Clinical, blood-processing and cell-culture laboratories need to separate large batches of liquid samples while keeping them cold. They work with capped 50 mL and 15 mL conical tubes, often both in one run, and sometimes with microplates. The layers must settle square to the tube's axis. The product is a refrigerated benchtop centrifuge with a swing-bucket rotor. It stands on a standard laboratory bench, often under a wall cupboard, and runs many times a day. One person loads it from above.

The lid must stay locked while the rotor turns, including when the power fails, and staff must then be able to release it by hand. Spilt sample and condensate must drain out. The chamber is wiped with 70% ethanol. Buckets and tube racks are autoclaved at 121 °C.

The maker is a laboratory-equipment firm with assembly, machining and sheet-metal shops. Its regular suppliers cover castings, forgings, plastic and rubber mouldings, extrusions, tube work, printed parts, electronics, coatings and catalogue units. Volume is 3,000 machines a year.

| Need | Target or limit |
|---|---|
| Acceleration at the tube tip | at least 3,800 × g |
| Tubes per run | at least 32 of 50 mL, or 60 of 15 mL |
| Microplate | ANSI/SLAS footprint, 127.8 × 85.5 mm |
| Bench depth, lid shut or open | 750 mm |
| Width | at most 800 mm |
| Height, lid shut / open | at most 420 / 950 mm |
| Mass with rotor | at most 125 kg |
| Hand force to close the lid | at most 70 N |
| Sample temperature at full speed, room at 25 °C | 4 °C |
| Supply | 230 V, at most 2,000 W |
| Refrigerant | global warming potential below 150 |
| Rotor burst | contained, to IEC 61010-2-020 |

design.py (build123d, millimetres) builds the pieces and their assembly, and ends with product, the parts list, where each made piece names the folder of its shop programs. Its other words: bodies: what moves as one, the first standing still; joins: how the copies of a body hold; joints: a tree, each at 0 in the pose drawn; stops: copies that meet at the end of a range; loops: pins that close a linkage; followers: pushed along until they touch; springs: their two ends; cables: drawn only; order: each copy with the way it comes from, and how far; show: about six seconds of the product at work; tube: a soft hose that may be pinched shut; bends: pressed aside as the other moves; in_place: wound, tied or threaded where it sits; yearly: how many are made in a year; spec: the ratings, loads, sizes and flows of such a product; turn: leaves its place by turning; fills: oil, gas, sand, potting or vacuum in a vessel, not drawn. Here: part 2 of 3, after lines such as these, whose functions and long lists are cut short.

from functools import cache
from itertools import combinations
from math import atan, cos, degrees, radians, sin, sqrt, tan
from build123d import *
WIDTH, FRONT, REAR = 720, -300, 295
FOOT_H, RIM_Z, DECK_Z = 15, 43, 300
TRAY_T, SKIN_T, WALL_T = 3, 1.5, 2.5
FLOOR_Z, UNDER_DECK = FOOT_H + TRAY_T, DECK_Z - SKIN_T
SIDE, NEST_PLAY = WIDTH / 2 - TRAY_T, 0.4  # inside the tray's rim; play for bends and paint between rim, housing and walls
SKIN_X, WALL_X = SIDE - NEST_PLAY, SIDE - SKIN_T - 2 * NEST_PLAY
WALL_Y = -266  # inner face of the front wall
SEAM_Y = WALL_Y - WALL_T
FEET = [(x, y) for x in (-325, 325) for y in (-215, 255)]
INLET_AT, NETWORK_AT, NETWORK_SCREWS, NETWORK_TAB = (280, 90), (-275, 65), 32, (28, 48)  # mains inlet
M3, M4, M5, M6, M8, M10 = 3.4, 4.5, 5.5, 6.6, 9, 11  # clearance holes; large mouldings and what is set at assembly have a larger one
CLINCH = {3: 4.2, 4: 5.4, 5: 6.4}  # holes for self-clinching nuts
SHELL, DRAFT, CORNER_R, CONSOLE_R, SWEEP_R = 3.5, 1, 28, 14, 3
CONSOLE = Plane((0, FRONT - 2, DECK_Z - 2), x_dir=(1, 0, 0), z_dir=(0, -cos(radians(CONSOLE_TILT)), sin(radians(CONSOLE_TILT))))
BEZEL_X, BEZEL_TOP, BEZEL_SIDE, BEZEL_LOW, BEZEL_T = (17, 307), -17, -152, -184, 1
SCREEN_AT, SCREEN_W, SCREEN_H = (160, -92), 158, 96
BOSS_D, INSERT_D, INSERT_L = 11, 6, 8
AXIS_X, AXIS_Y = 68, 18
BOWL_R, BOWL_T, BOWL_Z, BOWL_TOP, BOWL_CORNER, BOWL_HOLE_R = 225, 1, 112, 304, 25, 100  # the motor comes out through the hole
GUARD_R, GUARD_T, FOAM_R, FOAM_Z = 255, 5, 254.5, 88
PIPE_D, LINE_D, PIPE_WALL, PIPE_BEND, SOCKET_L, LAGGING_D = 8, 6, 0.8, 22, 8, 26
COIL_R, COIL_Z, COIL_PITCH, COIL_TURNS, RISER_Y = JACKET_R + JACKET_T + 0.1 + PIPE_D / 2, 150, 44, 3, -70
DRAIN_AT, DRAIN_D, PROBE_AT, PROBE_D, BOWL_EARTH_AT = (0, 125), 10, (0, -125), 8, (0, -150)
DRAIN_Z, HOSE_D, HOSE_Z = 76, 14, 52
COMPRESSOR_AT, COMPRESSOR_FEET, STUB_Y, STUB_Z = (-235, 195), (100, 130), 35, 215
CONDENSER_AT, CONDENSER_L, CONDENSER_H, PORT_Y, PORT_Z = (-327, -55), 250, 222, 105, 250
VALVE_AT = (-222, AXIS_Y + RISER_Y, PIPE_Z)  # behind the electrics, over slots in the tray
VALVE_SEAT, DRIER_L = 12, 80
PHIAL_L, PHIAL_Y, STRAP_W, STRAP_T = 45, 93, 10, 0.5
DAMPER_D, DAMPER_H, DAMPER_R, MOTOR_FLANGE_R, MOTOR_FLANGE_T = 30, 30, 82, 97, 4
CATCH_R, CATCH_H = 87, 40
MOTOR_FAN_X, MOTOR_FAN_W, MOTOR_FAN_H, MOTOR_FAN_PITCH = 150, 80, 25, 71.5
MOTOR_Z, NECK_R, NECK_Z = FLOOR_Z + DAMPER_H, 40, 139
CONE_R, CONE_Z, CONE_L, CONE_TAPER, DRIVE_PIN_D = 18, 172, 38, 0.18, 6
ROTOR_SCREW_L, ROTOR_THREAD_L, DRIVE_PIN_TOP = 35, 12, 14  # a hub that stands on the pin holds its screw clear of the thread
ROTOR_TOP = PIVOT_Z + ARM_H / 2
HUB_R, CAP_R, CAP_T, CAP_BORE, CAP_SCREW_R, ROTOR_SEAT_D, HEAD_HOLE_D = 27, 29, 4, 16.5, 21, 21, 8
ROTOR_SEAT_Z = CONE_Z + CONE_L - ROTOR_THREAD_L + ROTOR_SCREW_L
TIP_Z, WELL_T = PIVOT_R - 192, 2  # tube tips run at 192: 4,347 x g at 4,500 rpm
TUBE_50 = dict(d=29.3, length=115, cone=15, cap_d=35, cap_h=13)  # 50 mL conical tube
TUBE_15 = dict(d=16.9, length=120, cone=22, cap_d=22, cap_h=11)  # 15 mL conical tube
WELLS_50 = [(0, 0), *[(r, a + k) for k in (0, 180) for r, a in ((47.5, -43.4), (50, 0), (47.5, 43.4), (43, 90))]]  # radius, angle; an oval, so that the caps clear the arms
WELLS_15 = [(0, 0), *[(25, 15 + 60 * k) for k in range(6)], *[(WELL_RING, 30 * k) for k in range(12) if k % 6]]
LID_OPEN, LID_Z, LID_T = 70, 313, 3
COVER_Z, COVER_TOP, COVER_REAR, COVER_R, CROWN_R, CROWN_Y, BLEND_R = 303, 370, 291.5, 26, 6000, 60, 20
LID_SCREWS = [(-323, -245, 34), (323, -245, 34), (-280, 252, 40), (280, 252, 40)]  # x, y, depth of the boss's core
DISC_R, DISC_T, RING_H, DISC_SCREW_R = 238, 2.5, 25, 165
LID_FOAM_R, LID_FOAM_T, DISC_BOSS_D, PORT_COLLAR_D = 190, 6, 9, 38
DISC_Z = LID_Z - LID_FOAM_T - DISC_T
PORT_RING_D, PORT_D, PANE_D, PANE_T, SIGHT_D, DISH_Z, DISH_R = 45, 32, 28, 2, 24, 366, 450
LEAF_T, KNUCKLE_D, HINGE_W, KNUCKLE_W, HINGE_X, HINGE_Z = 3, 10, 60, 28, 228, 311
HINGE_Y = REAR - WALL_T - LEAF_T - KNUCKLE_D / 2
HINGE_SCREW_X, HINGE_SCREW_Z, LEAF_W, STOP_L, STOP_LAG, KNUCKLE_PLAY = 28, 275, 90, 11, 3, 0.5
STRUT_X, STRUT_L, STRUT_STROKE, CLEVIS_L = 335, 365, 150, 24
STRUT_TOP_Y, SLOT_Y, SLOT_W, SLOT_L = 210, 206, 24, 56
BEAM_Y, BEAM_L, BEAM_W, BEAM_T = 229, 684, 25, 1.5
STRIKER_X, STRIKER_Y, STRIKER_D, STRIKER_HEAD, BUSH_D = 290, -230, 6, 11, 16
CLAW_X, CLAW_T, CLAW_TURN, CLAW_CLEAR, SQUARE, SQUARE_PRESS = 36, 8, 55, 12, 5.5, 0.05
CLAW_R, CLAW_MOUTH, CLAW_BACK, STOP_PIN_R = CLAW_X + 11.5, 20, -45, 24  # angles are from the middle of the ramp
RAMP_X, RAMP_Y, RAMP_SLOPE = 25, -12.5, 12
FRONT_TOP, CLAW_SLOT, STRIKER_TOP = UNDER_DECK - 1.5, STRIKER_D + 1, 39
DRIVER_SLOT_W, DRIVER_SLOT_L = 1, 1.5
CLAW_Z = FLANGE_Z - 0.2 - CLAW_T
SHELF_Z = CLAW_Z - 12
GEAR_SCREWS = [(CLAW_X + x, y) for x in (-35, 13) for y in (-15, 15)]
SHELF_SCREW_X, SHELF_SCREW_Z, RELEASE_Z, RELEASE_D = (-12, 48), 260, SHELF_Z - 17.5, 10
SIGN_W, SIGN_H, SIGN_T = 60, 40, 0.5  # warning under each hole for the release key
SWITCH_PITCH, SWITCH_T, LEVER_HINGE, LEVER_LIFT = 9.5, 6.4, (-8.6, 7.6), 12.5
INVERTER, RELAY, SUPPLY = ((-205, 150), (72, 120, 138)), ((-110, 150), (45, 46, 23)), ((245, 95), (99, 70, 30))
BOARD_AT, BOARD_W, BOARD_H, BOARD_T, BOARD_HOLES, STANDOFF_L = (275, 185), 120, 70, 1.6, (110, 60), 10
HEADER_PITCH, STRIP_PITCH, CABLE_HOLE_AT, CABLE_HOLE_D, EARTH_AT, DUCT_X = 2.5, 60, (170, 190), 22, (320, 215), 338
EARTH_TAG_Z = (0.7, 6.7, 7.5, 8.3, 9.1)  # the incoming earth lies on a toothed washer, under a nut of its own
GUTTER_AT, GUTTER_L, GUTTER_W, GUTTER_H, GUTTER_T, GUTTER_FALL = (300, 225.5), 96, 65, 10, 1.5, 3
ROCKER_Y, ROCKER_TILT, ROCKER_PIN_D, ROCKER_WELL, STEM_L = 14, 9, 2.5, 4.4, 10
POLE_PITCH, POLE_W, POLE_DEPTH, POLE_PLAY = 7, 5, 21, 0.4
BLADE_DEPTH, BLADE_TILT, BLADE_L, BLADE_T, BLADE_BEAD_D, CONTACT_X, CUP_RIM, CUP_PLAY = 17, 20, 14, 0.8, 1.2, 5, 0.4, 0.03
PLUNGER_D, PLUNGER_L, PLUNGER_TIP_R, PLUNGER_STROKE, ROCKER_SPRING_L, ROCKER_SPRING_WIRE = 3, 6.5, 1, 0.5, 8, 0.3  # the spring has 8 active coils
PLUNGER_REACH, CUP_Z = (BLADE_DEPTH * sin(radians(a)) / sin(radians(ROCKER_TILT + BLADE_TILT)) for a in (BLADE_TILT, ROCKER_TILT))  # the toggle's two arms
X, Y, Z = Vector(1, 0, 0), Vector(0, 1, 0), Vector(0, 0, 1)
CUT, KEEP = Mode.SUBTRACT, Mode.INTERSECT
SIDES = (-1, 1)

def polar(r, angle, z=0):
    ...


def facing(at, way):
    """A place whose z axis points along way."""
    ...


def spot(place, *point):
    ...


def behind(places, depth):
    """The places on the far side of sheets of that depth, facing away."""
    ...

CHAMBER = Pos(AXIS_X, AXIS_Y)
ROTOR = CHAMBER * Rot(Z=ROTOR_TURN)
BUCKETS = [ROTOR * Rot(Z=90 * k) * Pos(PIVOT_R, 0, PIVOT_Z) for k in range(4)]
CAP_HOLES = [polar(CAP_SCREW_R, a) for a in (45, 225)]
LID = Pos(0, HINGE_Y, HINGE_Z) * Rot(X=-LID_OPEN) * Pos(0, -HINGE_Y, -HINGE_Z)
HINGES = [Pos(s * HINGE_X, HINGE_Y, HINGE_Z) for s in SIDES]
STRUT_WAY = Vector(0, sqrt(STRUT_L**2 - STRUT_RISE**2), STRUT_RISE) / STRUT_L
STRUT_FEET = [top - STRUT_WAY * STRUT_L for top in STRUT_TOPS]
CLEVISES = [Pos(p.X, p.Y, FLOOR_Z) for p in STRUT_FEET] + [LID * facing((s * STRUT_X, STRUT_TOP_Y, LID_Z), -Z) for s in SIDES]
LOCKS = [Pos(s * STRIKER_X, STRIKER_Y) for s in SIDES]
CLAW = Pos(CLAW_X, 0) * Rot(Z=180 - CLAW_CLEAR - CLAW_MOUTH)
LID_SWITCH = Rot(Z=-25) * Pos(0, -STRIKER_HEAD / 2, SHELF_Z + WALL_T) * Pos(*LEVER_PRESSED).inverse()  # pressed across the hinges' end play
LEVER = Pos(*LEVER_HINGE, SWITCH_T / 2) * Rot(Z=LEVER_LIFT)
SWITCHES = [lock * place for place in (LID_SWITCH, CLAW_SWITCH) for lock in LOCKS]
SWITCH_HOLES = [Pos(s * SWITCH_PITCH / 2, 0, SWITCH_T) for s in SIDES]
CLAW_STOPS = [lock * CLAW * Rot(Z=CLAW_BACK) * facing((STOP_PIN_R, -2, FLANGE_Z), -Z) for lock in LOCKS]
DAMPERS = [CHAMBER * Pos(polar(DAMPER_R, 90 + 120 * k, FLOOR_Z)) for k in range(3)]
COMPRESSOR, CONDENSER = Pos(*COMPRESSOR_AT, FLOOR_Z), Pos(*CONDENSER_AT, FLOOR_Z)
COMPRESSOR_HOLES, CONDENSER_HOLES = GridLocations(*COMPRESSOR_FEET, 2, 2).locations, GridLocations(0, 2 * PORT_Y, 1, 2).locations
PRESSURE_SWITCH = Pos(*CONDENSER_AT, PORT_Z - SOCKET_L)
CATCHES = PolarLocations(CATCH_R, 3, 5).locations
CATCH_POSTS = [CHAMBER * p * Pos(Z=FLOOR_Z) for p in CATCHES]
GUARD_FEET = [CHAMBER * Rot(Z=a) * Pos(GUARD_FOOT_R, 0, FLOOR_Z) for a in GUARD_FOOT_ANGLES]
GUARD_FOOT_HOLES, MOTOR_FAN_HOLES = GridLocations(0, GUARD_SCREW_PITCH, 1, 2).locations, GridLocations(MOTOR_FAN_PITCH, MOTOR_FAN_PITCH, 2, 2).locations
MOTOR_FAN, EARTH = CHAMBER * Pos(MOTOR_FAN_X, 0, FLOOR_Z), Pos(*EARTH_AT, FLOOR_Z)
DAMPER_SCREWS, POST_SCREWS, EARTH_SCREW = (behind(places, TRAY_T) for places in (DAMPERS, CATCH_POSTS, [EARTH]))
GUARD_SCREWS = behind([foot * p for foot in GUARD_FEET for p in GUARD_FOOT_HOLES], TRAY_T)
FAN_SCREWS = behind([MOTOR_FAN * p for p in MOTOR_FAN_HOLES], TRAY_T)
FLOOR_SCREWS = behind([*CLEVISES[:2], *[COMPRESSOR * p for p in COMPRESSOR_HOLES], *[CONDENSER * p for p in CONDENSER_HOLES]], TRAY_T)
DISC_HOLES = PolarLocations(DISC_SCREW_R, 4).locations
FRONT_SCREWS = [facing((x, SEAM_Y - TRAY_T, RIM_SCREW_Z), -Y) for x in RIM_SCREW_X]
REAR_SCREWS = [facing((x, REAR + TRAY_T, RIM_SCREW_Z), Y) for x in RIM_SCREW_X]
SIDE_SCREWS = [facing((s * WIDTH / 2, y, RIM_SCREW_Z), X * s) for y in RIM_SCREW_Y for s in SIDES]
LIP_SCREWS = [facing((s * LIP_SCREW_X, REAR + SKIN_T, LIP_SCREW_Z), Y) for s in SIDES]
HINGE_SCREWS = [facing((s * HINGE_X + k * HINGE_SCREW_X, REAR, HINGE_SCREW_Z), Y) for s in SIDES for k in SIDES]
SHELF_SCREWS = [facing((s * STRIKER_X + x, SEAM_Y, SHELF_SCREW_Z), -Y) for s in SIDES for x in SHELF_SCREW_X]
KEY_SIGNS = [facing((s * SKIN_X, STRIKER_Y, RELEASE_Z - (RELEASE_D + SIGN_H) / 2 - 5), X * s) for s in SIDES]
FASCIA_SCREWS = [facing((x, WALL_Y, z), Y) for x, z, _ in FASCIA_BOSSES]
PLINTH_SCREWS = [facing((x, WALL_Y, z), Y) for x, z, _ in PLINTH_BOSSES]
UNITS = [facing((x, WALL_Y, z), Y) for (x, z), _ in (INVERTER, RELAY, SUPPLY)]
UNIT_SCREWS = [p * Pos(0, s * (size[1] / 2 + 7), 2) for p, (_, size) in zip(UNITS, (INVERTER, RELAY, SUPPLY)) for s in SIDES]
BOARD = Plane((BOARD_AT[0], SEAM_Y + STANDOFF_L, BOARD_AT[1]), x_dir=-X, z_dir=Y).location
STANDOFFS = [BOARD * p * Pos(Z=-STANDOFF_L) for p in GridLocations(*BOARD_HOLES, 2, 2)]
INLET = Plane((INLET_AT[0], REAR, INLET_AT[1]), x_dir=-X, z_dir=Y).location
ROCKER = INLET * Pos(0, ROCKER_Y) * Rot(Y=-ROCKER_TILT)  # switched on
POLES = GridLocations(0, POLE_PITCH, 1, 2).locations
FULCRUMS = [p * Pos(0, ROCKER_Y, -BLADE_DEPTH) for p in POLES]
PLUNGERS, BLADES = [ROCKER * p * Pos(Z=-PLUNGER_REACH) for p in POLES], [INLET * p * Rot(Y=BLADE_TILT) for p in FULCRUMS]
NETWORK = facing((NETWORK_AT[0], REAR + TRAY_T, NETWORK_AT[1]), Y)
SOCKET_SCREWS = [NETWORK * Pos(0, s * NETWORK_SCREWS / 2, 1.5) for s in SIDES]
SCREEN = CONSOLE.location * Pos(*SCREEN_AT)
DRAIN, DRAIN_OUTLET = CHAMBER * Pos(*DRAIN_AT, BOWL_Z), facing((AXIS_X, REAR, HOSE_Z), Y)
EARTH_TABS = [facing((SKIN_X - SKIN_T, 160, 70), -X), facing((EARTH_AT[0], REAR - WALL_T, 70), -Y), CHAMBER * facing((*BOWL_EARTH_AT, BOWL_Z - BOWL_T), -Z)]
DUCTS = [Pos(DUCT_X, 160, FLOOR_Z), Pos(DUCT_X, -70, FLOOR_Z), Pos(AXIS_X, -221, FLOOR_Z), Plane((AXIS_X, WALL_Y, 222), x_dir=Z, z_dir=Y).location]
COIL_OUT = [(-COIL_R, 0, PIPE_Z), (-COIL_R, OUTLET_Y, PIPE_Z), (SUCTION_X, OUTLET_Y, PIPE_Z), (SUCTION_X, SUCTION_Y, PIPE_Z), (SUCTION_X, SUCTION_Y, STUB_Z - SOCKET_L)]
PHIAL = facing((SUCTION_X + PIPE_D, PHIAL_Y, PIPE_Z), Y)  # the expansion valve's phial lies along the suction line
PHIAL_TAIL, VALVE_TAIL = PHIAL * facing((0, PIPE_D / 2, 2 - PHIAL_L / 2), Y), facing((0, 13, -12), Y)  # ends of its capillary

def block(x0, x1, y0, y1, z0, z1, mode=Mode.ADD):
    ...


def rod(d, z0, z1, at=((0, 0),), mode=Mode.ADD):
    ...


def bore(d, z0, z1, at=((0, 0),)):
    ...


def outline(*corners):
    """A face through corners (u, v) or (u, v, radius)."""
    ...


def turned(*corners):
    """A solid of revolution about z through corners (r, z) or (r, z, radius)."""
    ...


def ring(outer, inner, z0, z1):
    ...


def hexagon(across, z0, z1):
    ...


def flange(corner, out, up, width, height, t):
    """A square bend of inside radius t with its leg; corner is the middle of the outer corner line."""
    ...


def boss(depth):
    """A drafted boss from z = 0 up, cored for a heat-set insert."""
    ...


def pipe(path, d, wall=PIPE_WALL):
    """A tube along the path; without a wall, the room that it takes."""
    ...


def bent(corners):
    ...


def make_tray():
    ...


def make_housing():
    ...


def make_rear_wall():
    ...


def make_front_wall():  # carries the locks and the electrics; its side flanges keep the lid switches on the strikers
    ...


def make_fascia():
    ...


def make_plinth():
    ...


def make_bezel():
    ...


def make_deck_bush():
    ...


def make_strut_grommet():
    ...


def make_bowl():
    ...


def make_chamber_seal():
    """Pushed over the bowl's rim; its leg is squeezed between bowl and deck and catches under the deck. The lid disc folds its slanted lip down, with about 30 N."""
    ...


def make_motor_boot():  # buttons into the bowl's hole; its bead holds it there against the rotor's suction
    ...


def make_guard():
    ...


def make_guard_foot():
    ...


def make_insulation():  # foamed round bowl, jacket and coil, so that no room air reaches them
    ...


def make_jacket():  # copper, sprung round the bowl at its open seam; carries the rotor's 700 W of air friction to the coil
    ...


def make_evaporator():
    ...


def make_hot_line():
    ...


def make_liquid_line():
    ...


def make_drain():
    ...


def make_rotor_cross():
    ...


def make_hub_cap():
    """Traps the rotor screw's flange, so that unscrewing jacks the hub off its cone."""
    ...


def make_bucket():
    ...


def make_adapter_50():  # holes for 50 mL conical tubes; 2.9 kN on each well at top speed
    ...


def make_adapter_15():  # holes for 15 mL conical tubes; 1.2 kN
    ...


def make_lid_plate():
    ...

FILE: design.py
def make_lid_beam():  # leads the gas springs' force across to the hinges
    with BuildPart() as beam:
        with BuildSketch(Plane.YZ):
            RectangleRounded(BEAM_W, BEAM_W, 2 * BEAM_T)
            offset(amount=-BEAM_T, mode=CUT)
        extrude(amount=BEAM_L / 2, both=True)
    return beam.part


@cache
def cover_body(inset):
    """The cover as a solid, inset from its outer faces: leaning sides blended into a crown, dished round the window."""
    with BuildPart() as body:
        for z, half, y0, y1 in ((COVER_Z, SIDE, FRONT + 3, COVER_REAR), (COVER_TOP + 2, SIDE - 5, FRONT + 26, COVER_REAR - 4)):
            with BuildSketch(Plane.XY.offset(z)), Locations((0, (y0 + y1) / 2)):
                RectangleRounded(2 * (half - inset), y1 - y0 - 2 * inset, COVER_R - inset)
        loft(ruled=True)
        with Locations((0, CROWN_Y, COVER_TOP - CROWN_R)):
            Sphere(CROWN_R - inset, rotation=(90, 0, -90), mode=KEEP)
        fillet(body.faces().filter_by(GeomType.SPHERE).edges(), BLEND_R - inset)
        with Locations((AXIS_X, AXIS_Y, DISH_Z + DISH_R)):
            Sphere(DISH_R + inset, rotation=(90, 0, 90), mode=CUT)
    return body.part


def hinge_notches(margin):
    with BuildPart() as notches:
        with BuildSketch(Plane.XZ.offset(-REAR)), Locations([(s * HINGE_X, COVER_Z) for s in SIDES]):
            Trapezoid(LEAF_W + 4 + 2 * margin, 18 + margin, 87, align=(Align.CENTER, Align.MIN))
        extrude(amount=12)
    return notches.part


def make_lid_cover():
    with BuildPart() as room:
        add(cover_body(SHELL))
        for x, y, depth in LID_SCREWS:
            add(Pos(x, y, LID_Z + LID_T) * boss(depth), mode=CUT)
    with BuildPart() as cover:
        add(cover_body(0))
        add(room.part, mode=CUT)
        bore(SIGHT_D, LID_Z, COVER_TOP, [CHAMBER])
        bore(PANE_D + 0.3, DISH_Z - PANE_T, COVER_TOP, [CHAMBER])
        add(hinge_notches(0), mode=CUT)
    return cover.part


def disc_face(lift):
    """The disc's underside, or the face lift above it, from the middle outward."""
    z = LID_Z - DISC_T + lift
    return [(PORT_D / 2, z - LID_FOAM_T), (180 + 0.4 * lift, z - LID_FOAM_T, 10 + lift), (206 + 0.4 * lift, z - RING_H, 4 - lift),
            (214 - 0.9 * lift, z - RING_H, 4 - lift), (217.5 - 0.9 * lift, z, 1.5 + lift), (DISC_R, z)]


def make_lid_disc():
    with BuildPart() as disc:
        add(turned(*disc_face(0), *disc_face(DISC_T)[::-1]))
        with BuildSketch(Plane.XY.offset(LID_Z - LID_FOAM_T)):  # bosses through the foam
            Circle(PORT_COLLAR_D / 2)
            with Locations(DISC_HOLES):
                Circle(DISC_BOSS_D / 2)
        extrude(amount=LID_FOAM_T, taper=DRAFT)
        bore(PORT_D, DISC_Z, LID_Z)
        bore(M5, DISC_Z, LID_Z, DISC_HOLES)
    return disc.part


def make_lid_foam():  # closed cells; keeps the steel plate above the dew point
    with BuildPart() as pad:
        add(ring(2 * LID_FOAM_R, PORT_COLLAR_D + 1, 0, LID_FOAM_T))
        bore(DISC_BOSS_D + 1, 0, LID_FOAM_T, DISC_HOLES)
    return pad.part


def make_port_ring():
    r, seat = PORT_D / 2 - 0.1, PANE_D / 2 + 0.1
    return turned((SIGHT_D / 2, -2), (PORT_RING_D / 2, -2), (PORT_RING_D / 2, 0), (r, 0), (r, 6), (seat, 6), (seat, 1), (SIGHT_D / 2, 1))


def make_pane():
    return ring(PANE_D, 0, 0, PANE_T)


def curled_leaf(width, length):
    """A strip that rises along z behind the pin and curls three quarters round it."""
    r = KNUCKLE_D / 2
    with BuildPart() as leaf:
        with BuildSketch(Plane.YZ):
            Circle(r + LEAF_T)
            Circle(r, mode=CUT)
            Rectangle(20, 20, align=(Align.MIN, Align.MAX), mode=CUT)
            with Locations((r, 0)):
                Rectangle(LEAF_T, length, align=(Align.MIN, Align.MAX))
        extrude(amount=width / 2, both=True)
    return leaf.part


def make_frame_leaf():
    """The gas springs stop the open lid; just beyond, the lid leaf's two tails would land on these shoulders."""
    r, angle = KNUCKLE_D / 2, radians(LID_OPEN + STOP_LAG)
    shoulder = (r - (r + LEAF_T) * sin(angle)) / cos(angle)
    with BuildPart() as leaf:
        add(curled_leaf(HINGE_W, 48))
        block(-LEAF_W / 2, LEAF_W / 2, r, r + LEAF_T, -48, shoulder)
        block(-KNUCKLE_W / 2 - KNUCKLE_PLAY, KNUCKLE_W / 2 + KNUCKLE_PLAY, -10, 10, -10, 10, CUT)
        bore(CLINCH[5], 0, 10, [facing((s * HINGE_SCREW_X, 0, HINGE_SCREW_Z - HINGE_Z), Y) for s in SIDES])
    return leaf.part


def make_lid_leaf():
    r, length = KNUCKLE_D / 2, HINGE_Y - BEAM_Y - BEAM_W / 2 - 1
    with BuildPart() as leaf:
        block(-LEAF_W / 2, LEAF_W / 2, r, r + LEAF_T, -length, STOP_L)
        block(-HINGE_W / 2 - 4, HINGE_W / 2 + 4, r, r + LEAF_T, -10, STOP_L, CUT)
        add(curled_leaf(KNUCKLE_W, length))
    return leaf.part


def grooved_end(d, grip, groove_d, groove_w):
    """The end of a pin that is centred on its grip, with the groove for a DIN 6799 clip."""
    r, z = d / 2, grip / 2 + 0.2
    return [(r, z), (groove_d / 2, z), (groove_d / 2, z + groove_w), (r, z + groove_w), (r, z + 2.5), (r - 0.5, z + 3), (0, z + 3)]


def hinge_pin_end():
    return grooved_end(KNUCKLE_D - 0.3, HINGE_W, 8, 1.05)


def make_hinge_pin():
    return turned(*[(r, s * z) for s in SIDES for r, z in hinge_pin_end()[::s]])


def striker_profile():
    """An M6 stem, the shoulder that the claw draws down, the land that trips the lid switch, and a lead-in."""
    r, head = STRIKER_D / 2, STRIKER_HEAD / 2
    return [(r - 0.7, STRIKER_TOP), (r, STRIKER_TOP - 0.7), (r, 0.3), (r + 0.3, 0), (head - 0.3, 0), (head, -0.3), (head, -7.5), (2, -10.4)]


def make_striker():
    profile = striker_profile()
    with BuildPart() as striker:
        add(turned((0, STRIKER_TOP), *profile, (0, profile[-1][1])))
        with Locations((0, 0, STRIKER_TOP)):  # held here while its nut is locked
            Box(STRIKER_HEAD, DRIVER_SLOT_W, 2 * DRIVER_SLOT_L, mode=CUT)
    return striker.part


# Lid locks

def make_lock_shelf():
    y = WALL_Y - STRIKER_Y
    with BuildPart() as shelf:
        block(-24, 60, y + 2 * WALL_T, 24, SHELF_Z, SHELF_Z + WALL_T)
        add(flange((18, y, SHELF_Z + WALL_T), -Y, -Z, 84, 28, WALL_T))
        for d, at in ((STRIKER_HEAD + 1, [(0, 0)]), (14, [(CLAW_X, 0)]), (M4, GEAR_SCREWS)):
            bore(d, SHELF_Z, SHELF_Z + WALL_T, at)
        bore(2, -10, 0, [LID_SWITCH * hole for hole in SWITCH_HOLES])
        bore(CLINCH[5], 0, WALL_T, [facing((x, y, SHELF_SCREW_Z), Y) for x in SHELF_SCREW_X])
    return shelf.part


def claw_blank():
    """A sector with a curved slot for the striker's stem. Its back meets the stop pin when open, and its tail when shut."""
    half, slot_end = CLAW_SLOT / 2, CLAW_MOUTH + CLAW_CLEAR - CLAW_TURN - 4
    with BuildPart() as claw:
        with BuildSketch():
            Circle(CLAW_R)
            Polygon((0, 0), polar(70, CLAW_BACK), polar(70, CLAW_MOUTH), align=None, mode=KEEP)
            Circle(10)
            with Locations(Rot(Z=CLAW_BACK - CLAW_TURN - 2 * degrees(atan(2 / STOP_PIN_R)))):
                Rectangle(STOP_PIN_R + 3, 8, align=(Align.MIN, Align.MAX))
            SlotArc(Edge.make_circle(CLAW_X, start_angle=slot_end, end_angle=CLAW_MOUTH + 5), CLAW_SLOT, mode=CUT)
            Polygon(polar(CLAW_X - half + 0.5, 10), polar(CLAW_X + half - 0.5, 10), *[polar(CLAW_X - s * (half + 1), CLAW_MOUTH + 1) for s in SIDES], align=None, mode=CUT)
            Circle(2.5, mode=CUT)
        extrude(amount=CLAW_T)
    return claw.part


def make_claw():
    """Its greased ramp takes the striker's shoulder up to 5 mm from home; the lid switch starts it at 3.3."""
    half = (SQUARE - SQUARE_PRESS) / 2
    with BuildPart() as claw:
        add(claw_blank())
        block(-half, half, -half, half, 0, CLAW_T, CUT)
        with Locations(Pos(0, RAMP_Y) * Rot(X=RAMP_SLOPE)):
            block(RAMP_X, CLAW_R + 1, -1, 40, -CLAW_T, 0, CUT)
    return claw.part


def make_gutter():
    """Under the right lock: leads what is spilt through the deck past board and supply, to the tray's open corner."""
    with BuildPart() as gutter:
        with BuildSketch(Plane.YZ):
            Rectangle(GUTTER_W, GUTTER_H, align=(Align.CENTER, Align.MIN))
            with Locations((0, GUTTER_T)):
                Rectangle(GUTTER_W - 2 * GUTTER_T, GUTTER_H, align=(Align.CENTER, Align.MIN), mode=CUT)
        extrude(amount=GUTTER_L / 2, both=True)
    return gutter.part


def make_control_board():
    with BuildPart() as board:
        with BuildSketch():
            Rectangle(BOARD_W, BOARD_H)
            with GridLocations(*BOARD_HOLES, 2, 2):
                Circle(1.6, mode=CUT)
        extrude(amount=BOARD_T)
    return board.part


# Bought units, to their outer sizes

def make_motor():
    with BuildPart() as motor:
        add(turned((0, 24), (62, 24), (62, MOTOR_Z), (MOTOR_FLANGE_R, MOTOR_Z), (MOTOR_FLANGE_R, MOTOR_Z + MOTOR_FLANGE_T), (62, MOTOR_Z + MOTOR_FLANGE_T),
                   (62, 108), (NECK_R, 108), (NECK_R, NECK_Z), (CONE_R + 0.03, NECK_Z), (CONE_R + 0.03, 34), (0, 34)))
        bore(M8, MOTOR_Z, 60, PolarLocations(DAMPER_R, 3, 90).locations)
        bore(26, MOTOR_Z, 60, CATCHES)  # free round the posts, which hold the drive only if the dampers tear
        bore(4, MOTOR_Z, 60, [polar(85, 295)])
        block(-15, 15, -78, -58, 26, 44)  # terminal box
    return motor.part


def make_motor_shaft():
    top = CONE_Z + CONE_L
    with BuildPart() as shaft:
        add(turned((0, 34), (CONE_R, 34), (CONE_R, CONE_Z), (CONE_R - CONE_TAPER * CONE_L, top), (5, top), (5, top - 22), (0, top - 22)))
        rod(DRIVE_PIN_D, -26, 26, [facing((0, 0, CONE_Z + DRIVE_PIN_TOP - DRIVE_PIN_D / 2), X)])
    return shaft.part


def make_damper_plate():
    return turned((4, 0), (DAMPER_D / 2, 0), (DAMPER_D / 2, 2), (6, 2), (6, 11), (0, 11), (0, 10), (4, 10))


def make_damper_rubber():
    r, h = DAMPER_D / 2, DAMPER_H
    return turned((0, 11), (6, 11), (6, 2), (r, 2), (r, h - 2), (6, h - 2), (6, h - 11), (0, h - 11))


def make_imbalance_sensor():
    with BuildPart() as sensor:
        block(-8, 8, -7, 22, 0, 3)
        block(-8, 8, 7, 22, 3, 10)
        bore(M4, 0, 3)
    return sensor.part


def make_compressor():
    top = STUB_Z - FLOOR_Z
    with BuildPart() as compressor:
        add(turned((0, 12), (55, 12), (78, 35), (78, 105), (80, 105), (80, 112), (78, 112), (78, 145), (66, 170), (42, 182), (0, 182)))
        block(-60, 60, -75, 75, 10, 13)
        block(-25, 25, -98, -70, 50, 100)  # starter and terminals
        rod(20, 0, 10, COMPRESSOR_HOLES)
        bore(6, 0, 9, COMPRESSOR_HOLES)
        for d, stub in ((PIPE_D, [(0, -STUB_Y)]), (LINE_D, [(0, STUB_Y), (STUB_Y, 0)])):  # suction; discharge and process tube
            rod(d + 2, 170, top, stub)
            bore(d + 0.1, top - SOCKET_L, top, stub)
            bore(d - 2, 160, top, stub)
    return compressor.part


def make_condenser():
    half, top, ports = CONDENSER_L / 2, PORT_Z - FLOOR_Z, [*CONDENSER_HOLES, Location()]
    fan = [facing((25, 0, CONDENSER_H / 2), X)]
    with BuildPart() as condenser:
        block(-25, 25, -half, half, 0, CONDENSER_H)
        with GridLocations(0, 8, 1, 25):  # fins
            block(-25, 25, -3, 3, 14, CONDENSER_H - 14, CUT)
        block(25, 65, -104, 104, 7, CONDENSER_H - 7)
        bore(196, 0, 40, fan)
        with GridLocations(0, 10, 1, 19):  # finger guard
            block(63, 65, -1, 1, 7, CONDENSER_H - 7)
        rod(60, 30, 40, fan)
        rod(8, 6, 30, fan)
        bore(6, 0, 9, CONDENSER_HOLES)
        rod(LINE_D + 2, CONDENSER_H, top, ports)
        bore(LINE_D + 0.1, top - SOCKET_L, top, ports)
        bore(4.4, CONDENSER_H - 10, top, ports)
        bore(5, -PORT_Y, PORT_Y, [facing((0, 0, CONDENSER_H - 7), Y)])
    return condenser.part


def make_fan_wheel():
    with BuildPart() as wheel:
        add(ring(60, 8.1, 6, 29.8))
        with PolarLocations(58, 5), Locations(Pos(Z=18) * Rot(X=25)):
            Box(70, 40, 1.5)
    return wheel.part


def make_motor_fan():
    with BuildPart() as frame:
        with BuildSketch():
            RectangleRounded(MOTOR_FAN_W, MOTOR_FAN_W, 4)
            Circle(MOTOR_FAN_W / 2 - 1.5, mode=CUT)
        extrude(amount=MOTOR_FAN_H)
        with PolarLocations(0, 4):
            block(0, MOTOR_FAN_W / 2, -1.5, 1.5, MOTOR_FAN_H - 3, MOTOR_FAN_H)
        rod(32, MOTOR_FAN_H - 3, MOTOR_FAN_H)
        rod(8, 3, MOTOR_FAN_H)
        bore(4, 0, MOTOR_FAN_H, MOTOR_FAN_HOLES)
    return frame.part


def make_motor_fan_wheel():
    with BuildPart() as wheel:
        add(ring(32, 8.1, 3, MOTOR_FAN_H - 3.2))
        with PolarLocations(24.5, 7), Locations(Pos(Z=12) * Rot(X=40)):
            Box(24, 18, 1.2)
    return wheel.part


def solder_fitting(d, length):
    """A closed body on a tube end."""
    r = LINE_D / 2
    return turned((2.2, 0), (r, 0), (r, 25), (d / 2, 25), (d / 2, 25 + length), (0, 25 + length), (0, 25), (2.2, 25))


def make_phial_clamp():  # drawn tight round phial and tube
    d = PIPE_D - 0.2
    with BuildPart() as strap:
        with BuildSketch(), Locations((-PIPE_D / 2, 0)):
            SlotCenterToCenter(PIPE_D, d + 2 * STRAP_T)
            SlotCenterToCenter(PIPE_D, d, mode=CUT)
        extrude(amount=STRAP_W / 2, both=True)
    return strap.part


def make_suction_lagging():
    hose, line = (pipe(bent(COIL_OUT), d, 0) for d in (LAGGING_D, PIPE_D))
    with BuildPart() as lagging:
        add(hose)
        for d, mode in ((LAGGING_D + 2 * STRAP_T, Mode.ADD), (PIPE_D + 2 * STRAP_T, CUT)):  # over phial and clamp
            with BuildSketch(Plane(PHIAL)), Locations((-PIPE_D / 2, 0)):
                SlotCenterToCenter(PIPE_D, d)
            extrude(amount=(PHIAL_L + d - PIPE_D) / 2, both=True, mode=mode)
        add(line, mode=CUT)
        bore(2, 0, LAGGING_D, [PHIAL_TAIL])
        bore(2 * FOAM_R, 0, DECK_Z)
        split(bisect_by=Plane.XY.offset(STUB_Z))
    return lagging.part


def make_valve_lagging():
    outlet = [facing((0, 0, 0), X)]
    with BuildPart() as lagging:
        add(turned((0, -24), (21, -24, 6), (21, 16, 6), (0, 16)))
        rod(LAGGING_D, 0, 55, outlet)
        add(make_expansion_valve(), mode=CUT)
        bore(PIPE_D + 0.2, -4, 55, outlet)
        bore(LINE_D + 0.2, -4, 25, [facing((0, 0, 0), -Y)])
        bore(2, -1, LAGGING_D, [VALVE_TAIL])
        bore(2 * FOAM_R, -20, 20, [(AXIS_X - VALVE_AT[0], -RISER_Y)])
    return lagging.part


def make_drain_hose():
    corners = [spot(DRAIN, 0, 0, z - BOWL_Z) for z in (FOAM_Z - 1, HOSE_Z + 0.5)]
    return pipe(bent([*corners, spot(DRAIN_OUTLET, 0, 0, 25)]), HOSE_D, 2.1)


def make_drier():
    r, z = LINE_D / 2, DRIER_L
    return turned((2.2, 0), (r, 0), (r, 18), (10, 26), (10, z - 22), (r + 1, z - 14), (r + 1, z), (r + 0.05, z), (r + 0.05, z - SOCKET_L), (2.2, z - SOCKET_L))


def make_expansion_valve():
    with BuildPart() as valve:
        Box(16, 16, 16)
        rod(26, -16, -8)
        for d, way in ((PIPE_D, X), (LINE_D, -Y)):
            port = [facing((0, 0, 0), way)]
            rod(d + 3, 8, VALVE_SEAT + SOCKET_L, port)
            bore(d + 0.1, VALVE_SEAT, VALVE_SEAT + SOCKET_L, port)
            bore(d - 2, -3, VALVE_SEAT, port)
    return valve.part


def make_lock_motor():
    worm = facing((0, 0, RELEASE_Z - SHELF_Z), X)
    with BuildPart() as gearbox:
        block(-40, 18, -20, 20, -35, 0)
        fillet(gearbox.edges().filter_by(Axis.Z), 3)
        rod(31.5, -92, -40, [worm])
        rod(13, 0, 1)
        bore(8.1, -30, 1)
        bore(4, -6, 0, [(x - CLAW_X, y) for x, y in GEAR_SCREWS])
        add([worm * hexagon(5, z, z + 6) for z in (-92, 12)], mode=CUT)  # sockets for the release key
    return gearbox.part


def make_lock_shaft():
    shoulder = CLAW_Z - SHELF_Z
    with BuildPart() as shaft:
        rod(8, -30, shoulder)
        block(-SQUARE / 2, SQUARE / 2, -SQUARE / 2, SQUARE / 2, shoulder, shoulder + CLAW_T)
    return shaft.part


def make_switch():
    with BuildPart() as case:
        block(-9.9, 9.9, -2.9, 7.3, 0, SWITCH_T)
        with GridLocations(16, 0, 2, 1):
            block(-0.25, 0.25, -7, -2.9, 1.6, 4.8)
        bore(2.35, -SWITCH_T, 0, SWITCH_HOLES)
        bore(1.3, -1.9, 1.9, [LEVER])
    return case.part


def make_switch_lever():
    with BuildPart() as lever:
        rod(1.2, -1.8, 1.8)
        block(0, 16, -0.15, 0.15, -1.8, 1.8)
    return lever.part


def make_earth_tab():
    with BuildPart() as tab:
        block(-4, 4, -4, 4, 0, 0.8)
        block(-3.15, 3.15, -0.4, 0.4, 0, 10)
    return tab.part


def make_cable_duct():
    with BuildPart() as duct:
        block(-15, 15, -25, 25, 0, 20)
        block(-13.5, 13.5, -25, 25, 1.5, 18.5, CUT)
    return duct.part


def make_strut_tube():
    """Along z from the lower eye; the rod's piston stops against the tube's guide."""
    top = STRUT_L - 16
    eye = [facing((0, 0, STRUT_L), X)]
    with BuildPart() as tube:
        add(turned((3.05, top - 180), (7.5, top - 180), (7.5, top - 2), (5.5, top), (0, top), (0, top - 10), (5.05, top - 10), (5.05, top - 166), (3.05, top - 166)))
        block(-3, 3, -4, 4, top, STRUT_L)
        rod(12, -3, 3, eye)
        bore(6.1, -3, 3, eye)
    return tube.part


def make_strut_rod():
    z, eye = STRUT_L - 182, [facing((0, 0, 0), X)]
    with BuildPart() as piston:
        rod(6, 16, z)
        rod(10, z, z + 6)
        block(-3, 3, -4, 4, 0, 16)
        rod(12, -3, 3, eye)
        bore(6.1, -3, 3, eye)
    return piston.part


def make_clevis():
    with BuildPart() as clevis:
        rod(10, 0, 9)
        block(-6, 6, -6, 6, 9, CLEVIS_L + 7)
        chamfer(clevis.edges().group_by(Axis.Z)[-1].filter_by(Axis.X), 3)
        block(-3.2, 3.2, -6, 6, 12, CLEVIS_L + 7, CUT)
        bore(6, 0, 12)
        bore(6.1, -6, 6, [facing((0, 0, CLEVIS_L), X)])
    return clevis.part

def cased_unit(w, h, d, strips=1):
    """A cased electric unit with two fixing ears and its terminal strips."""
    with BuildPart() as unit:
        block(-w / 2, w / 2, -h / 2, h / 2, 0, d)
        block(-10, 10, -h / 2 - 13, h / 2 + 13, 0, 2)
        with Locations([(0, -STRIP_PITCH * k) for k in range(strips)]):
            block(2 - w / 2, w / 2 - 2, h / 2 - 12, h / 2, d, d + 6)
        bore(M4, 0, 2, [(0, s * (h / 2 + 7)) for s in SIDES])
    return unit.part


def make_screen():
    with BuildPart() as screen:
        block(-SCREEN_W / 2, SCREEN_W / 2, -SCREEN_H / 2, SCREEN_H / 2, -SHELL, BEZEL_T)
        block(-SCREEN_W / 2 - 12, SCREEN_W / 2 + 12, -SCREEN_H / 2 - 12, SCREEN_H / 2 + 12, -SHELL - 6, -SHELL)
    return screen.part


def make_inlet():  # IEC 60320 C20; its terminals and their links are one with the body
    with BuildPart() as inlet:
        for w, h, depth in ((38.5, 59, 3), (34.6, 54.6, -24)):
            with BuildSketch():
                RectangleRounded(w, h, 2.3)
            extrude(amount=depth)
        with BuildSketch(Plane.XY.offset(3)), Locations((0, -12)):
            RectangleRounded(29, 21, 3.5)
        extrude(amount=-19.5, mode=CUT)
        with Locations((-6.5, -16), (6.5, -16), (0, -8)):
            block(-2.5, 2.5, -1, 1, -32, 0)
        with Locations((-4, ROCKER_Y), (4, ROCKER_Y)):  # tabs behind fuse and switch
            block(-0.4, 0.4, -2.4, 2.4, -32, -24)
        with Locations((0, ROCKER_Y)):  # the rocker's well, whose floor takes a hard push, and a chamber for each pole
            block(-9.6, 9.6, -6.5, 6.5, -ROCKER_WELL, 3, CUT)
            bore(ROCKER_PIN_D + 0.1, -8, 8, [Rot(X=90)])
            with Locations(POLES):
                Box(BLADE_L + 2, POLE_W, 2 * POLE_DEPTH, mode=CUT)
        with Locations(FULCRUMS):  # the centre terminal cradles the blade, between its contact at +x and a dead rest
            block(-0.7, 0.7, -POLE_W / 2, POLE_W / 2, BLADE_DEPTH - POLE_DEPTH, -BLADE_BEAD_D / 4)
            bore(BLADE_BEAD_D, -POLE_W / 2, POLE_W / 2, [Rot(X=90)])
            with PolarLocations(0, 2), Locations(Rot(Y=BLADE_TILT)):
                block(CONTACT_X, BLADE_L / 2, -POLE_W / 2, POLE_W / 2, -3, 0)
        with BuildSketch(Plane.XZ):
            add([outline((s * 16.8, -WALL_T - 0.1), (s * 18.15, -WALL_T - 0.1), (s * 16.8, -10)) for s in SIDES])
        extrude(amount=4, both=True)
    return inlet.part


def make_rocker():
    with BuildPart() as rocker:
        with BuildSketch(Plane.XZ):
            add(outline((-8.8, 5.2), (0, 3.8), (8.8, 5.2), (8.2, -3), (-8.2, -3)))
        extrude(amount=6.3, both=True)
        rod(ROCKER_PIN_D, -7.5, 7.5, [Rot(X=90)])
        rod(POLE_W - POLE_PLAY, -STEM_L, 0, POLES)
        bore(PLUNGER_D + 0.1, -STEM_L, PLUNGER_L + ROCKER_SPRING_L - PLUNGER_REACH, POLES)
    return rocker.part


def make_rocker_plunger():
    """Its spring presses it into the blade's greased cup, and throws blade and rocker over once they pass centre."""
    with BuildPart() as plunger:
        add(turned((0, 0), (0.6, 0), (0.6, PLUNGER_TIP_R), (PLUNGER_D / 2, 2), (PLUNGER_D / 2, PLUNGER_L), (0, PLUNGER_L)))
        Sphere(PLUNGER_TIP_R)
    return plunger.part


def make_contact_blade():
    half = (POLE_W - POLE_PLAY) / 2
    with BuildPart() as blade:
        block(-BLADE_L / 2, BLADE_L / 2, -half, half, 0, BLADE_T)
        rod(BLADE_BEAD_D, -half, half, [Rot(X=90)])
        rod(PLUNGER_D, 0, CUP_Z + CUP_RIM)
        with Locations((0, 0, CUP_Z + CUP_PLAY)):
            Sphere(PLUNGER_TIP_R + CUP_PLAY, mode=CUT)
            bore(2 * (PLUNGER_TIP_R + CUP_PLAY), 0, CUP_RIM)
    return blade.part


def make_key_sign():
    with BuildPart() as sign:
        with BuildSketch():
            RectangleRounded(SIGN_W, SIGN_H, 3)
        extrude(amount=SIGN_T)
    return sign.part


def make_network_socket():  # RJ45
    with BuildPart() as socket:
        with BuildSketch():
            RectangleRounded(22, 42, 2)
            with GridLocations(0, NETWORK_SCREWS, 1, 2):
                Circle(M3 / 2, mode=CUT)
        extrude(amount=1.5)
        block(-8, 8, -10, 10, -24, 2.5)
        block(-5.9, 5.9, -3, 4, -12, 2.5, CUT)
        block(-3, 3, -6, -3, -12, 2.5, CUT)
    return socket.part


def sample_tube(d, length, cone, cap_d, cap_h):  # cap without its ribs
    return turned((0, 0), (2, 0), (d / 2, cone), (d / 2, length - cap_h), (cap_d / 2, length - cap_h), (cap_d / 2, length), (0, length))


def tube_load(tube, wells):
    """The tubes that stand in one adapter."""
    one = sample_tube(**tube)
    return Part() + [Pos(polar(*w, TIP_Z)) * one for w in wells]


def screw(d, length, head_d, head_h, key, crown=0.7):  # domed heads are chamfered
    edge = crown * head_h
    with BuildPart() as fastener:
        add(turned((0, -length), (d / 2, -length), (d / 2, 0), (head_d / 2, 0), (head_d / 2, head_h - edge), (head_d / 2 - edge, head_h), (0, head_h)))
        add(hexagon(key, 0.45 * head_h, head_h), mode=CUT)
    return fastener.part


def make_rotor_screw():
    with BuildPart() as fastener:
        add(screw(10, ROTOR_SCREW_L, 16, 10, 8, 0.1))
        rod(20, 0, 2.5)
    return fastener.part


def make_cap_screw():
    with BuildPart() as fastener:
        add(turned((0, -10), (1.5, -10), (1.5, -1.86), (3.36, 0), (0, 0)))
        add(hexagon(2, -1.3, 0), mode=CUT)
    return fastener.part


def clinch_nut(d, body_d, height):
    return turned((d / 2, -0.9), (CLINCH[d] / 2, -0.9), (CLINCH[d] / 2, 0), (body_d / 2, 0), (body_d / 2, height), (d / 2, height))


def nut(d, across, height):
    with BuildPart() as fastener:
        add(hexagon(across, 0, height))
        bore(d, 0, height)
    return fastener.part


if __name__ == "__main__":
    m2, m3, m4 = screw(2, 10, 3.8, 2, 1.5, 0.1), screw(3, 8, 5.7, 1.65, 2), screw(4, 8, 7.6, 2.2, 2.5)
    m5_8, m5_10, m5 = (screw(5, length, 9.5, 2.75, 3) for length in (8, 10, 12))
    m6, m8, m6_nut = screw(6, 10, 10.5, 3.3, 4), screw(8, 12, 14, 4.4, 5), nut(6, 10, 5.2)
    m10, tag, tooth_washer = screw(10, 16, 17.5, 5.5, 6), ring(12, 6.4, 0, 0.8), ring(11, 6.4, 0, 0.7)
    m4_clinch, m5_clinch = clinch_nut(4, 7.9, 2), clinch_nut(5, 8.7, 2)
    disc_screws = [LID * CHAMBER * p * facing((0, 0, DISC_Z), -Z) for p in DISC_HOLES]
    insert, pane, rim, side_rim = ring(INSERT_D, 5, -INSERT_L, 0), make_pane(), TRAY_T + WALL_T, WIDTH / 2 - WALL_X + WALL_T
    cover_screws = [LID * facing((x, y, LID_Z), -Z) for x, y, _ in LID_SCREWS]
    eyes = [p * facing((0, 0, CLEVIS_L), X * s) for p, s in zip(CLEVISES, 2 * SIDES)]
    fan = CONDENSER * facing((25, 0, CONDENSER_H / 2), X)
    sensor = CHAMBER * Rot(Z=295) * Pos(85, 0, MOTOR_Z + MOTOR_FLANGE_T)

    def at(places, piece, then=Location()):
        return [place * then * piece for place in places]

    assembly = Compound(children=[
        Location() * make_tray(),  # Tray-1
        Location() * make_housing(),  # Housing-1
        Location() * make_front_wall(),  # Front wall-1
        Location() * make_rear_wall(),  # Rear wall-1
        Location() * make_fascia(),  # Fascia-1
        Location() * make_plinth(),  # Plinth-1
        CONSOLE.location * make_bezel(),  # Bezel-1
        SCREEN * make_screen(),  # Touchscreen-1
        *at(LOCKS, make_deck_bush(), Pos(Z=DECK_Z)),  # Deck bush
        *at([Pos(s * STRUT_X, SLOT_Y, DECK_Z) for s in SIDES], make_strut_grommet()),  # Strut grommet
        *at([Pos(*p, FOOT_H) for p in FEET], turned((0, -FOOT_H), (12.6, -FOOT_H, 1), (15, -2), (0, -2))),  # Foot
        *at([Pos(*p, FOOT_H) for p in FEET], turned((0, -2), (15, -2), (15, 0), (4, 0), (4, 20), (0, 20))),  # Foot stud
        *at([Pos(*p, FLOOR_Z) for p in FEET], nut(8, 13, 6.8)),  # Foot nut
        CHAMBER * make_bowl(),  # Bowl-1
        CHAMBER * make_chamber_seal(),  # Chamber seal-1
        CHAMBER * make_motor_boot(),  # Motor boot-1
        CHAMBER * ring(2 * NECK_R + 5.8, 2 * NECK_R + 4.4, NECK_Z - 6, NECK_Z - 1),  # Boot clamp-1
        CHAMBER * make_guard(),  # Guard-1
        *at(GUARD_FEET, make_guard_foot()),  # Guard foot
        *at(GUARD_SCREWS, m10),  # Guard screw
        CHAMBER * make_insulation(),  # Insulation-1
        CHAMBER * make_jacket(),  # Jacket-1
        CHAMBER * make_evaporator(),  # Evaporator-1
        CHAMBER * Pos(*DRAIN_AT) * make_drain(),  # Drain-1
        Location() * make_drain_hose(),  # Drain hose-1
        CHAMBER * Pos(*DRAIN_AT, DRAIN_Z) * ring(HOSE_D + 1, HOSE_D - 0.4, 3, 8),  # Hose clamp-1
        DRAIN * turned((0, -15), (3.5, -15), (5.25, 10), (0, 10)),  # Drain plug-1
        CHAMBER * Pos(*PROBE_AT, BOWL_Z) * turned((0, -28), (PROBE_D / 2, -28), (PROBE_D / 2, 0), (8, 0), (8, 4, 3), (0, 4)),  # Probe-1
        COMPRESSOR * make_compressor(),  # Compressor-1
        CONDENSER * make_condenser(),  # Condenser-1
        fan * make_fan_wheel(),  # Fan wheel-1
        Location() * make_hot_line(),  # Hot line-1
        Location() * make_liquid_line(),  # Liquid line-1
        Pos(*VALVE_AT) * make_expansion_valve(),  # Expansion valve-1
        Pos(*VALVE_AT) * facing((0, -VALVE_SEAT, 0), -Y) * make_drier(),  # Drier-1
        Pos(*VALVE_AT) * make_valve_lagging(),  # Valve lagging-1
        CHAMBER * PHIAL * ring(PIPE_D, 0, -PHIAL_L / 2, PHIAL_L / 2),  # Valve phial-1
        CHAMBER * PHIAL * make_phial_clamp(),  # Phial clamp-1
        CHAMBER * make_suction_lagging(),  # Suction lagging-1
        Pos(*COMPRESSOR_AT) * Pos(STUB_Y, 0, STUB_Z - SOCKET_L) * solder_fitting(12, 22),  # Charging valve-1
        PRESSURE_SWITCH * solder_fitting(20, 24),  # Pressure switch-1
        CHAMBER * make_motor(),  # Motor-1
        ROTOR * make_motor_shaft(),  # Motor shaft-1
        *at([p * end for p in DAMPERS for end in (Location(), facing((0, 0, DAMPER_H), -Z))], make_damper_plate()),  # Damper plate
        *at(DAMPERS, make_damper_rubber()),  # Damper rubber
        sensor * make_imbalance_sensor(),  # Imbalance sensor-1
        sensor * Pos(Z=3) * m4,  # Sensor screw-1
        *at(DAMPERS, m8, Pos(Z=DAMPER_H + MOTOR_FLANGE_T)),  # Motor screw
        *at(DAMPER_SCREWS, m8),  # Damper screw
        *at(CATCH_POSTS, nut(10, 17, CATCH_H)),  # Catch post
        *at(CATCH_POSTS, ring(35, 10.5, 0, 3), Pos(Z=CATCH_H)),  # Catch washer
        *at(CATCH_POSTS, m10, Pos(Z=CATCH_H + 3)),  # Catch screw
        *at(POST_SCREWS, m10),  # Post screw
        MOTOR_FAN * make_motor_fan(),  # Motor fan-1
        MOTOR_FAN * make_motor_fan_wheel(),  # Motor fan wheel-1
        *at(FAN_SCREWS, m4),  # Fan screw
        ROTOR * make_rotor_cross(),  # Rotor cross-1
        ROTOR * Pos(Z=ROTOR_TOP) * make_hub_cap(),  # Hub cap-1
        *at([ROTOR * Pos(p) for p in CAP_HOLES], make_cap_screw(), Pos(Z=ROTOR_TOP + CAP_T)),  # Cap screw
        ROTOR * Pos(Z=ROTOR_SEAT_Z) * make_rotor_screw(),  # Rotor screw-1
        *at(BUCKETS, make_bucket()),  # Bucket
        *at(BUCKETS[::2], make_adapter_15()),  # Adapter 15
        *at(BUCKETS[1::2], make_adapter_50()),  # Adapter 50
        *at(BUCKETS[::2], tube_load(TUBE_15, WELLS_15)),  # Tube load 15
        *at(BUCKETS[1::2], tube_load(TUBE_50, WELLS_50[1:])),  # Tube load 50
        *at(BUCKETS[1::2], sample_tube(**TUBE_50), Pos(Z=TIP_Z)),  # Tube 50
        LID * make_lid_plate(),  # Lid plate-1
        LID * Pos(0, BEAM_Y, LID_Z + LID_T + BEAM_W / 2) * make_lid_beam(),  # Lid beam-1
        LID * make_lid_cover(),  # Lid cover-1
        LID * CHAMBER * make_lid_disc(),  # Lid disc-1
        LID * CHAMBER * Pos(Z=LID_Z - LID_FOAM_T) * make_lid_foam(),  # Lid foam-1
        LID * CHAMBER * Pos(Z=DISC_Z) * make_port_ring(),  # Port ring-1
        *at([LID * CHAMBER * Pos(Z=z) for z in (DISC_Z + 1, DISH_Z - PANE_T)], pane),  # Pane
        *at(disc_screws, screw(4, 16, 7.6, 2.2, 2.5)),  # Disc screw
        *at(behind(disc_screws, LID_Z + LID_T - DISC_Z), m4_clinch),  # Disc nut
        *at(cover_screws[:2], m5),  # Front cover screw
        *at(cover_screws[2:], m5),  # Rear cover screw
        *at(cover_screws, insert, Pos(Z=-LID_T)),  # Cover insert
        *at(HINGES, make_frame_leaf()),  # Frame leaf
        *at([LID * p for p in HINGES], make_lid_leaf(), Plane((0, 0, 0), x_dir=-X, z_dir=Y).location),  # Lid leaf
        *at(HINGES, make_hinge_pin(), Rot(Y=90)),  # Hinge pin
        *at([p * facing((s * (HINGE_W / 2 + 0.2), 0, 0), X * s) for p in HINGES for s in SIDES], ring(16, 8, 0, 1)),  # Hinge clip
        *at(CLEVISES, make_clevis()),  # Clevis
        *at(eyes, turned((0, -8), (4.5, -8), (4.5, -6), (3, -6), *grooved_end(6, 12, 5, 0.75))),  # Clevis pin
        *at(eyes, ring(11, 5, 0, 0.7), Pos(Z=6.2)),  # Clevis clip
        *at(CLEVISES[2:], m6, facing((0, 0, -LID_T), -Z)),  # Clevis screw
        *at([facing(p, STRUT_WAY) for p in STRUT_FEET], make_strut_rod()),  # Gas spring rod
        *at([facing(p, STRUT_WAY) for p in STRUT_FEET], make_strut_tube()),  # Gas spring tube
        *at([LID * p for p in LOCKS], make_striker(), Pos(Z=CLAW_Z)),  # Striker
        *at([LID * p * Pos(Z=z) for z in (LID_Z - 2, LID_Z + LID_T) for p in LOCKS], ring(22, M6, 0, 2)),  # Striker washer
        *at([LID * p * Pos(Z=z) for z in (LID_Z - 7.2, LID_Z + LID_T + 2) for p in LOCKS], m6_nut),  # Striker nut
        *at(LOCKS, make_lock_shelf()),  # Lock shelf
        *at(LOCKS, make_lock_motor(), Pos(CLAW_X, 0, SHELF_Z)),  # Lock motor
        *at(LOCKS, make_lock_shaft(), CLAW * Pos(Z=SHELF_Z)),  # Lock shaft
        *at(LOCKS, make_claw(), CLAW * Pos(Z=CLAW_Z)),  # Claw
        *at([lock * Pos(*p, SHELF_Z + WALL_T) for lock in LOCKS for p in GEAR_SCREWS], m4),  # Gearbox screw
        *at(CLAW_STOPS, ring(4, 0, 0, 8), Pos(Z=-WALL_T)),  # Claw stop
        *at(SWITCHES, make_switch()),  # Switch
        *at(SWITCHES, make_switch_lever(), LEVER),  # Switch lever
        *at([switch * hole for switch in SWITCHES for hole in SWITCH_HOLES], m2),  # Switch screw
        *at(KEY_SIGNS, make_key_sign()),  # Key sign
        Pos(GUTTER_AT[0], WALL_Y + GUTTER_W / 2, GUTTER_AT[1]) * Rot(Y=GUTTER_FALL) * make_gutter(),  # Gutter-1
        BOARD * make_control_board(),  # Control board-1
        *at(STANDOFFS, ring(CLINCH[3], 3, 0, STANDOFF_L)),  # Standoff
        *at(STANDOFFS, m3, Pos(Z=STANDOFF_L + BOARD_T)),  # Board screw
        UNITS[0] * cased_unit(*INVERTER[1], strips=2),  # Inverter-1
        UNITS[1] * cased_unit(*RELAY[1]),  # Relay-1
        UNITS[2] * cased_unit(*SUPPLY[1]),  # Power supply-1
        *at(UNIT_SCREWS, m4),  # Unit screw
        *at(behind(UNIT_SCREWS, 2 + WALL_T), m4_clinch),  # Unit nut
        facing((CABLE_HOLE_AT[0], SEAM_Y, CABLE_HOLE_AT[1]), Y) * turned((8.5, -2), (12, -2), (12, 0), (11, 0), (11, WALL_T), (13, WALL_T), (13, 4.5), (8.5, 4.5)),  # Cable grommet-1
        INLET * make_inlet(),  # Mains inlet-1
        ROCKER * make_rocker(),  # Mains rocker-1
        *at(PLUNGERS, make_rocker_plunger()),  # Rocker plunger
        *at(PLUNGERS, ring(PLUNGER_D, PLUNGER_D - 2 * ROCKER_SPRING_WIRE, 0, ROCKER_SPRING_L), Pos(Z=PLUNGER_L)),  # Rocker spring
        *at(BLADES, make_contact_blade()),  # Contact blade
        *at(EARTH_SCREW, screw(6, 20, 10.5, 3.3, 4)),  # Earth screw
        *at([EARTH * Pos(Z=z) for z in EARTH_TAG_Z], tag),  # Earth tag
        *at([EARTH * Pos(Z=z) for z in (0, 9.9)], tooth_washer),  # Earth washer
        *at([EARTH * Pos(Z=z) for z in (1.5, 10.6)], m6_nut),  # Earth nut
        *at(EARTH_TABS, make_earth_tab()),  # Earth tab
        *at(DUCTS, make_cable_duct()),  # Cable duct
        NETWORK * make_network_socket(),  # Network socket-1
        *at(SOCKET_SCREWS, m3),  # Socket screw
        *at(behind(SOCKET_SCREWS, 1.5 + TRAY_T), clinch_nut(3, 6.3, 1.5)),  # Socket nut
        *at(FLOOR_SCREWS, m6),  # Floor screw
        *at(FRONT_SCREWS + REAR_SCREWS, m5_8),  # Rim screw
        *at(SIDE_SCREWS + LIP_SCREWS, m5_10),  # Housing screw
        *at(behind(FRONT_SCREWS, rim) + behind(SIDE_SCREWS[:2], side_rim), m5_clinch),  # Front nut
        *at(behind(REAR_SCREWS, rim) + behind(SIDE_SCREWS[2:], side_rim) + behind(LIP_SCREWS, SKIN_T + WALL_T), m5_clinch),  # Rear nut
        *at(HINGE_SCREWS, m5_8),  # Hinge screw
        *at(behind(HINGE_SCREWS, WALL_T + LEAF_T), m5_clinch),  # Hinge nut
        *at(SHELF_SCREWS, m5_8),  # Shelf screw
        *at(behind(SHELF_SCREWS, 2 * WALL_T), m5_clinch),  # Shelf nut
        *at(FASCIA_SCREWS, m5),  # Fascia screw
        *at(PLINTH_SCREWS, m5),  # Plinth screw
        *at(FASCIA_SCREWS, insert, Pos(Z=-WALL_T)),  # Fascia insert
        *at(PLINTH_SCREWS, insert, Pos(Z=-WALL_T - TRAY_T)),  # Plinth insert
    ])


def copies(name, last, first=1):
    return [f"{name}-{k}" for k in range(first, last + 1)]


def pair(name, k):
    return copies(name, 2 * k, 2 * k - 1)


def made(name, material, finish, **more):
    return {name: {"folder": name.lower().replace(" ", "_"), "material": material, "finish": finish, **more}}


def bought(name, sold_as, material, finish, grams, **more):
    return {name: {"bought": sold_as, "material": material, "finish": finish, "grams": grams, **more}}


def standard(size, *names, **more):
    return {name: {"bought": size, **more} for name in names}
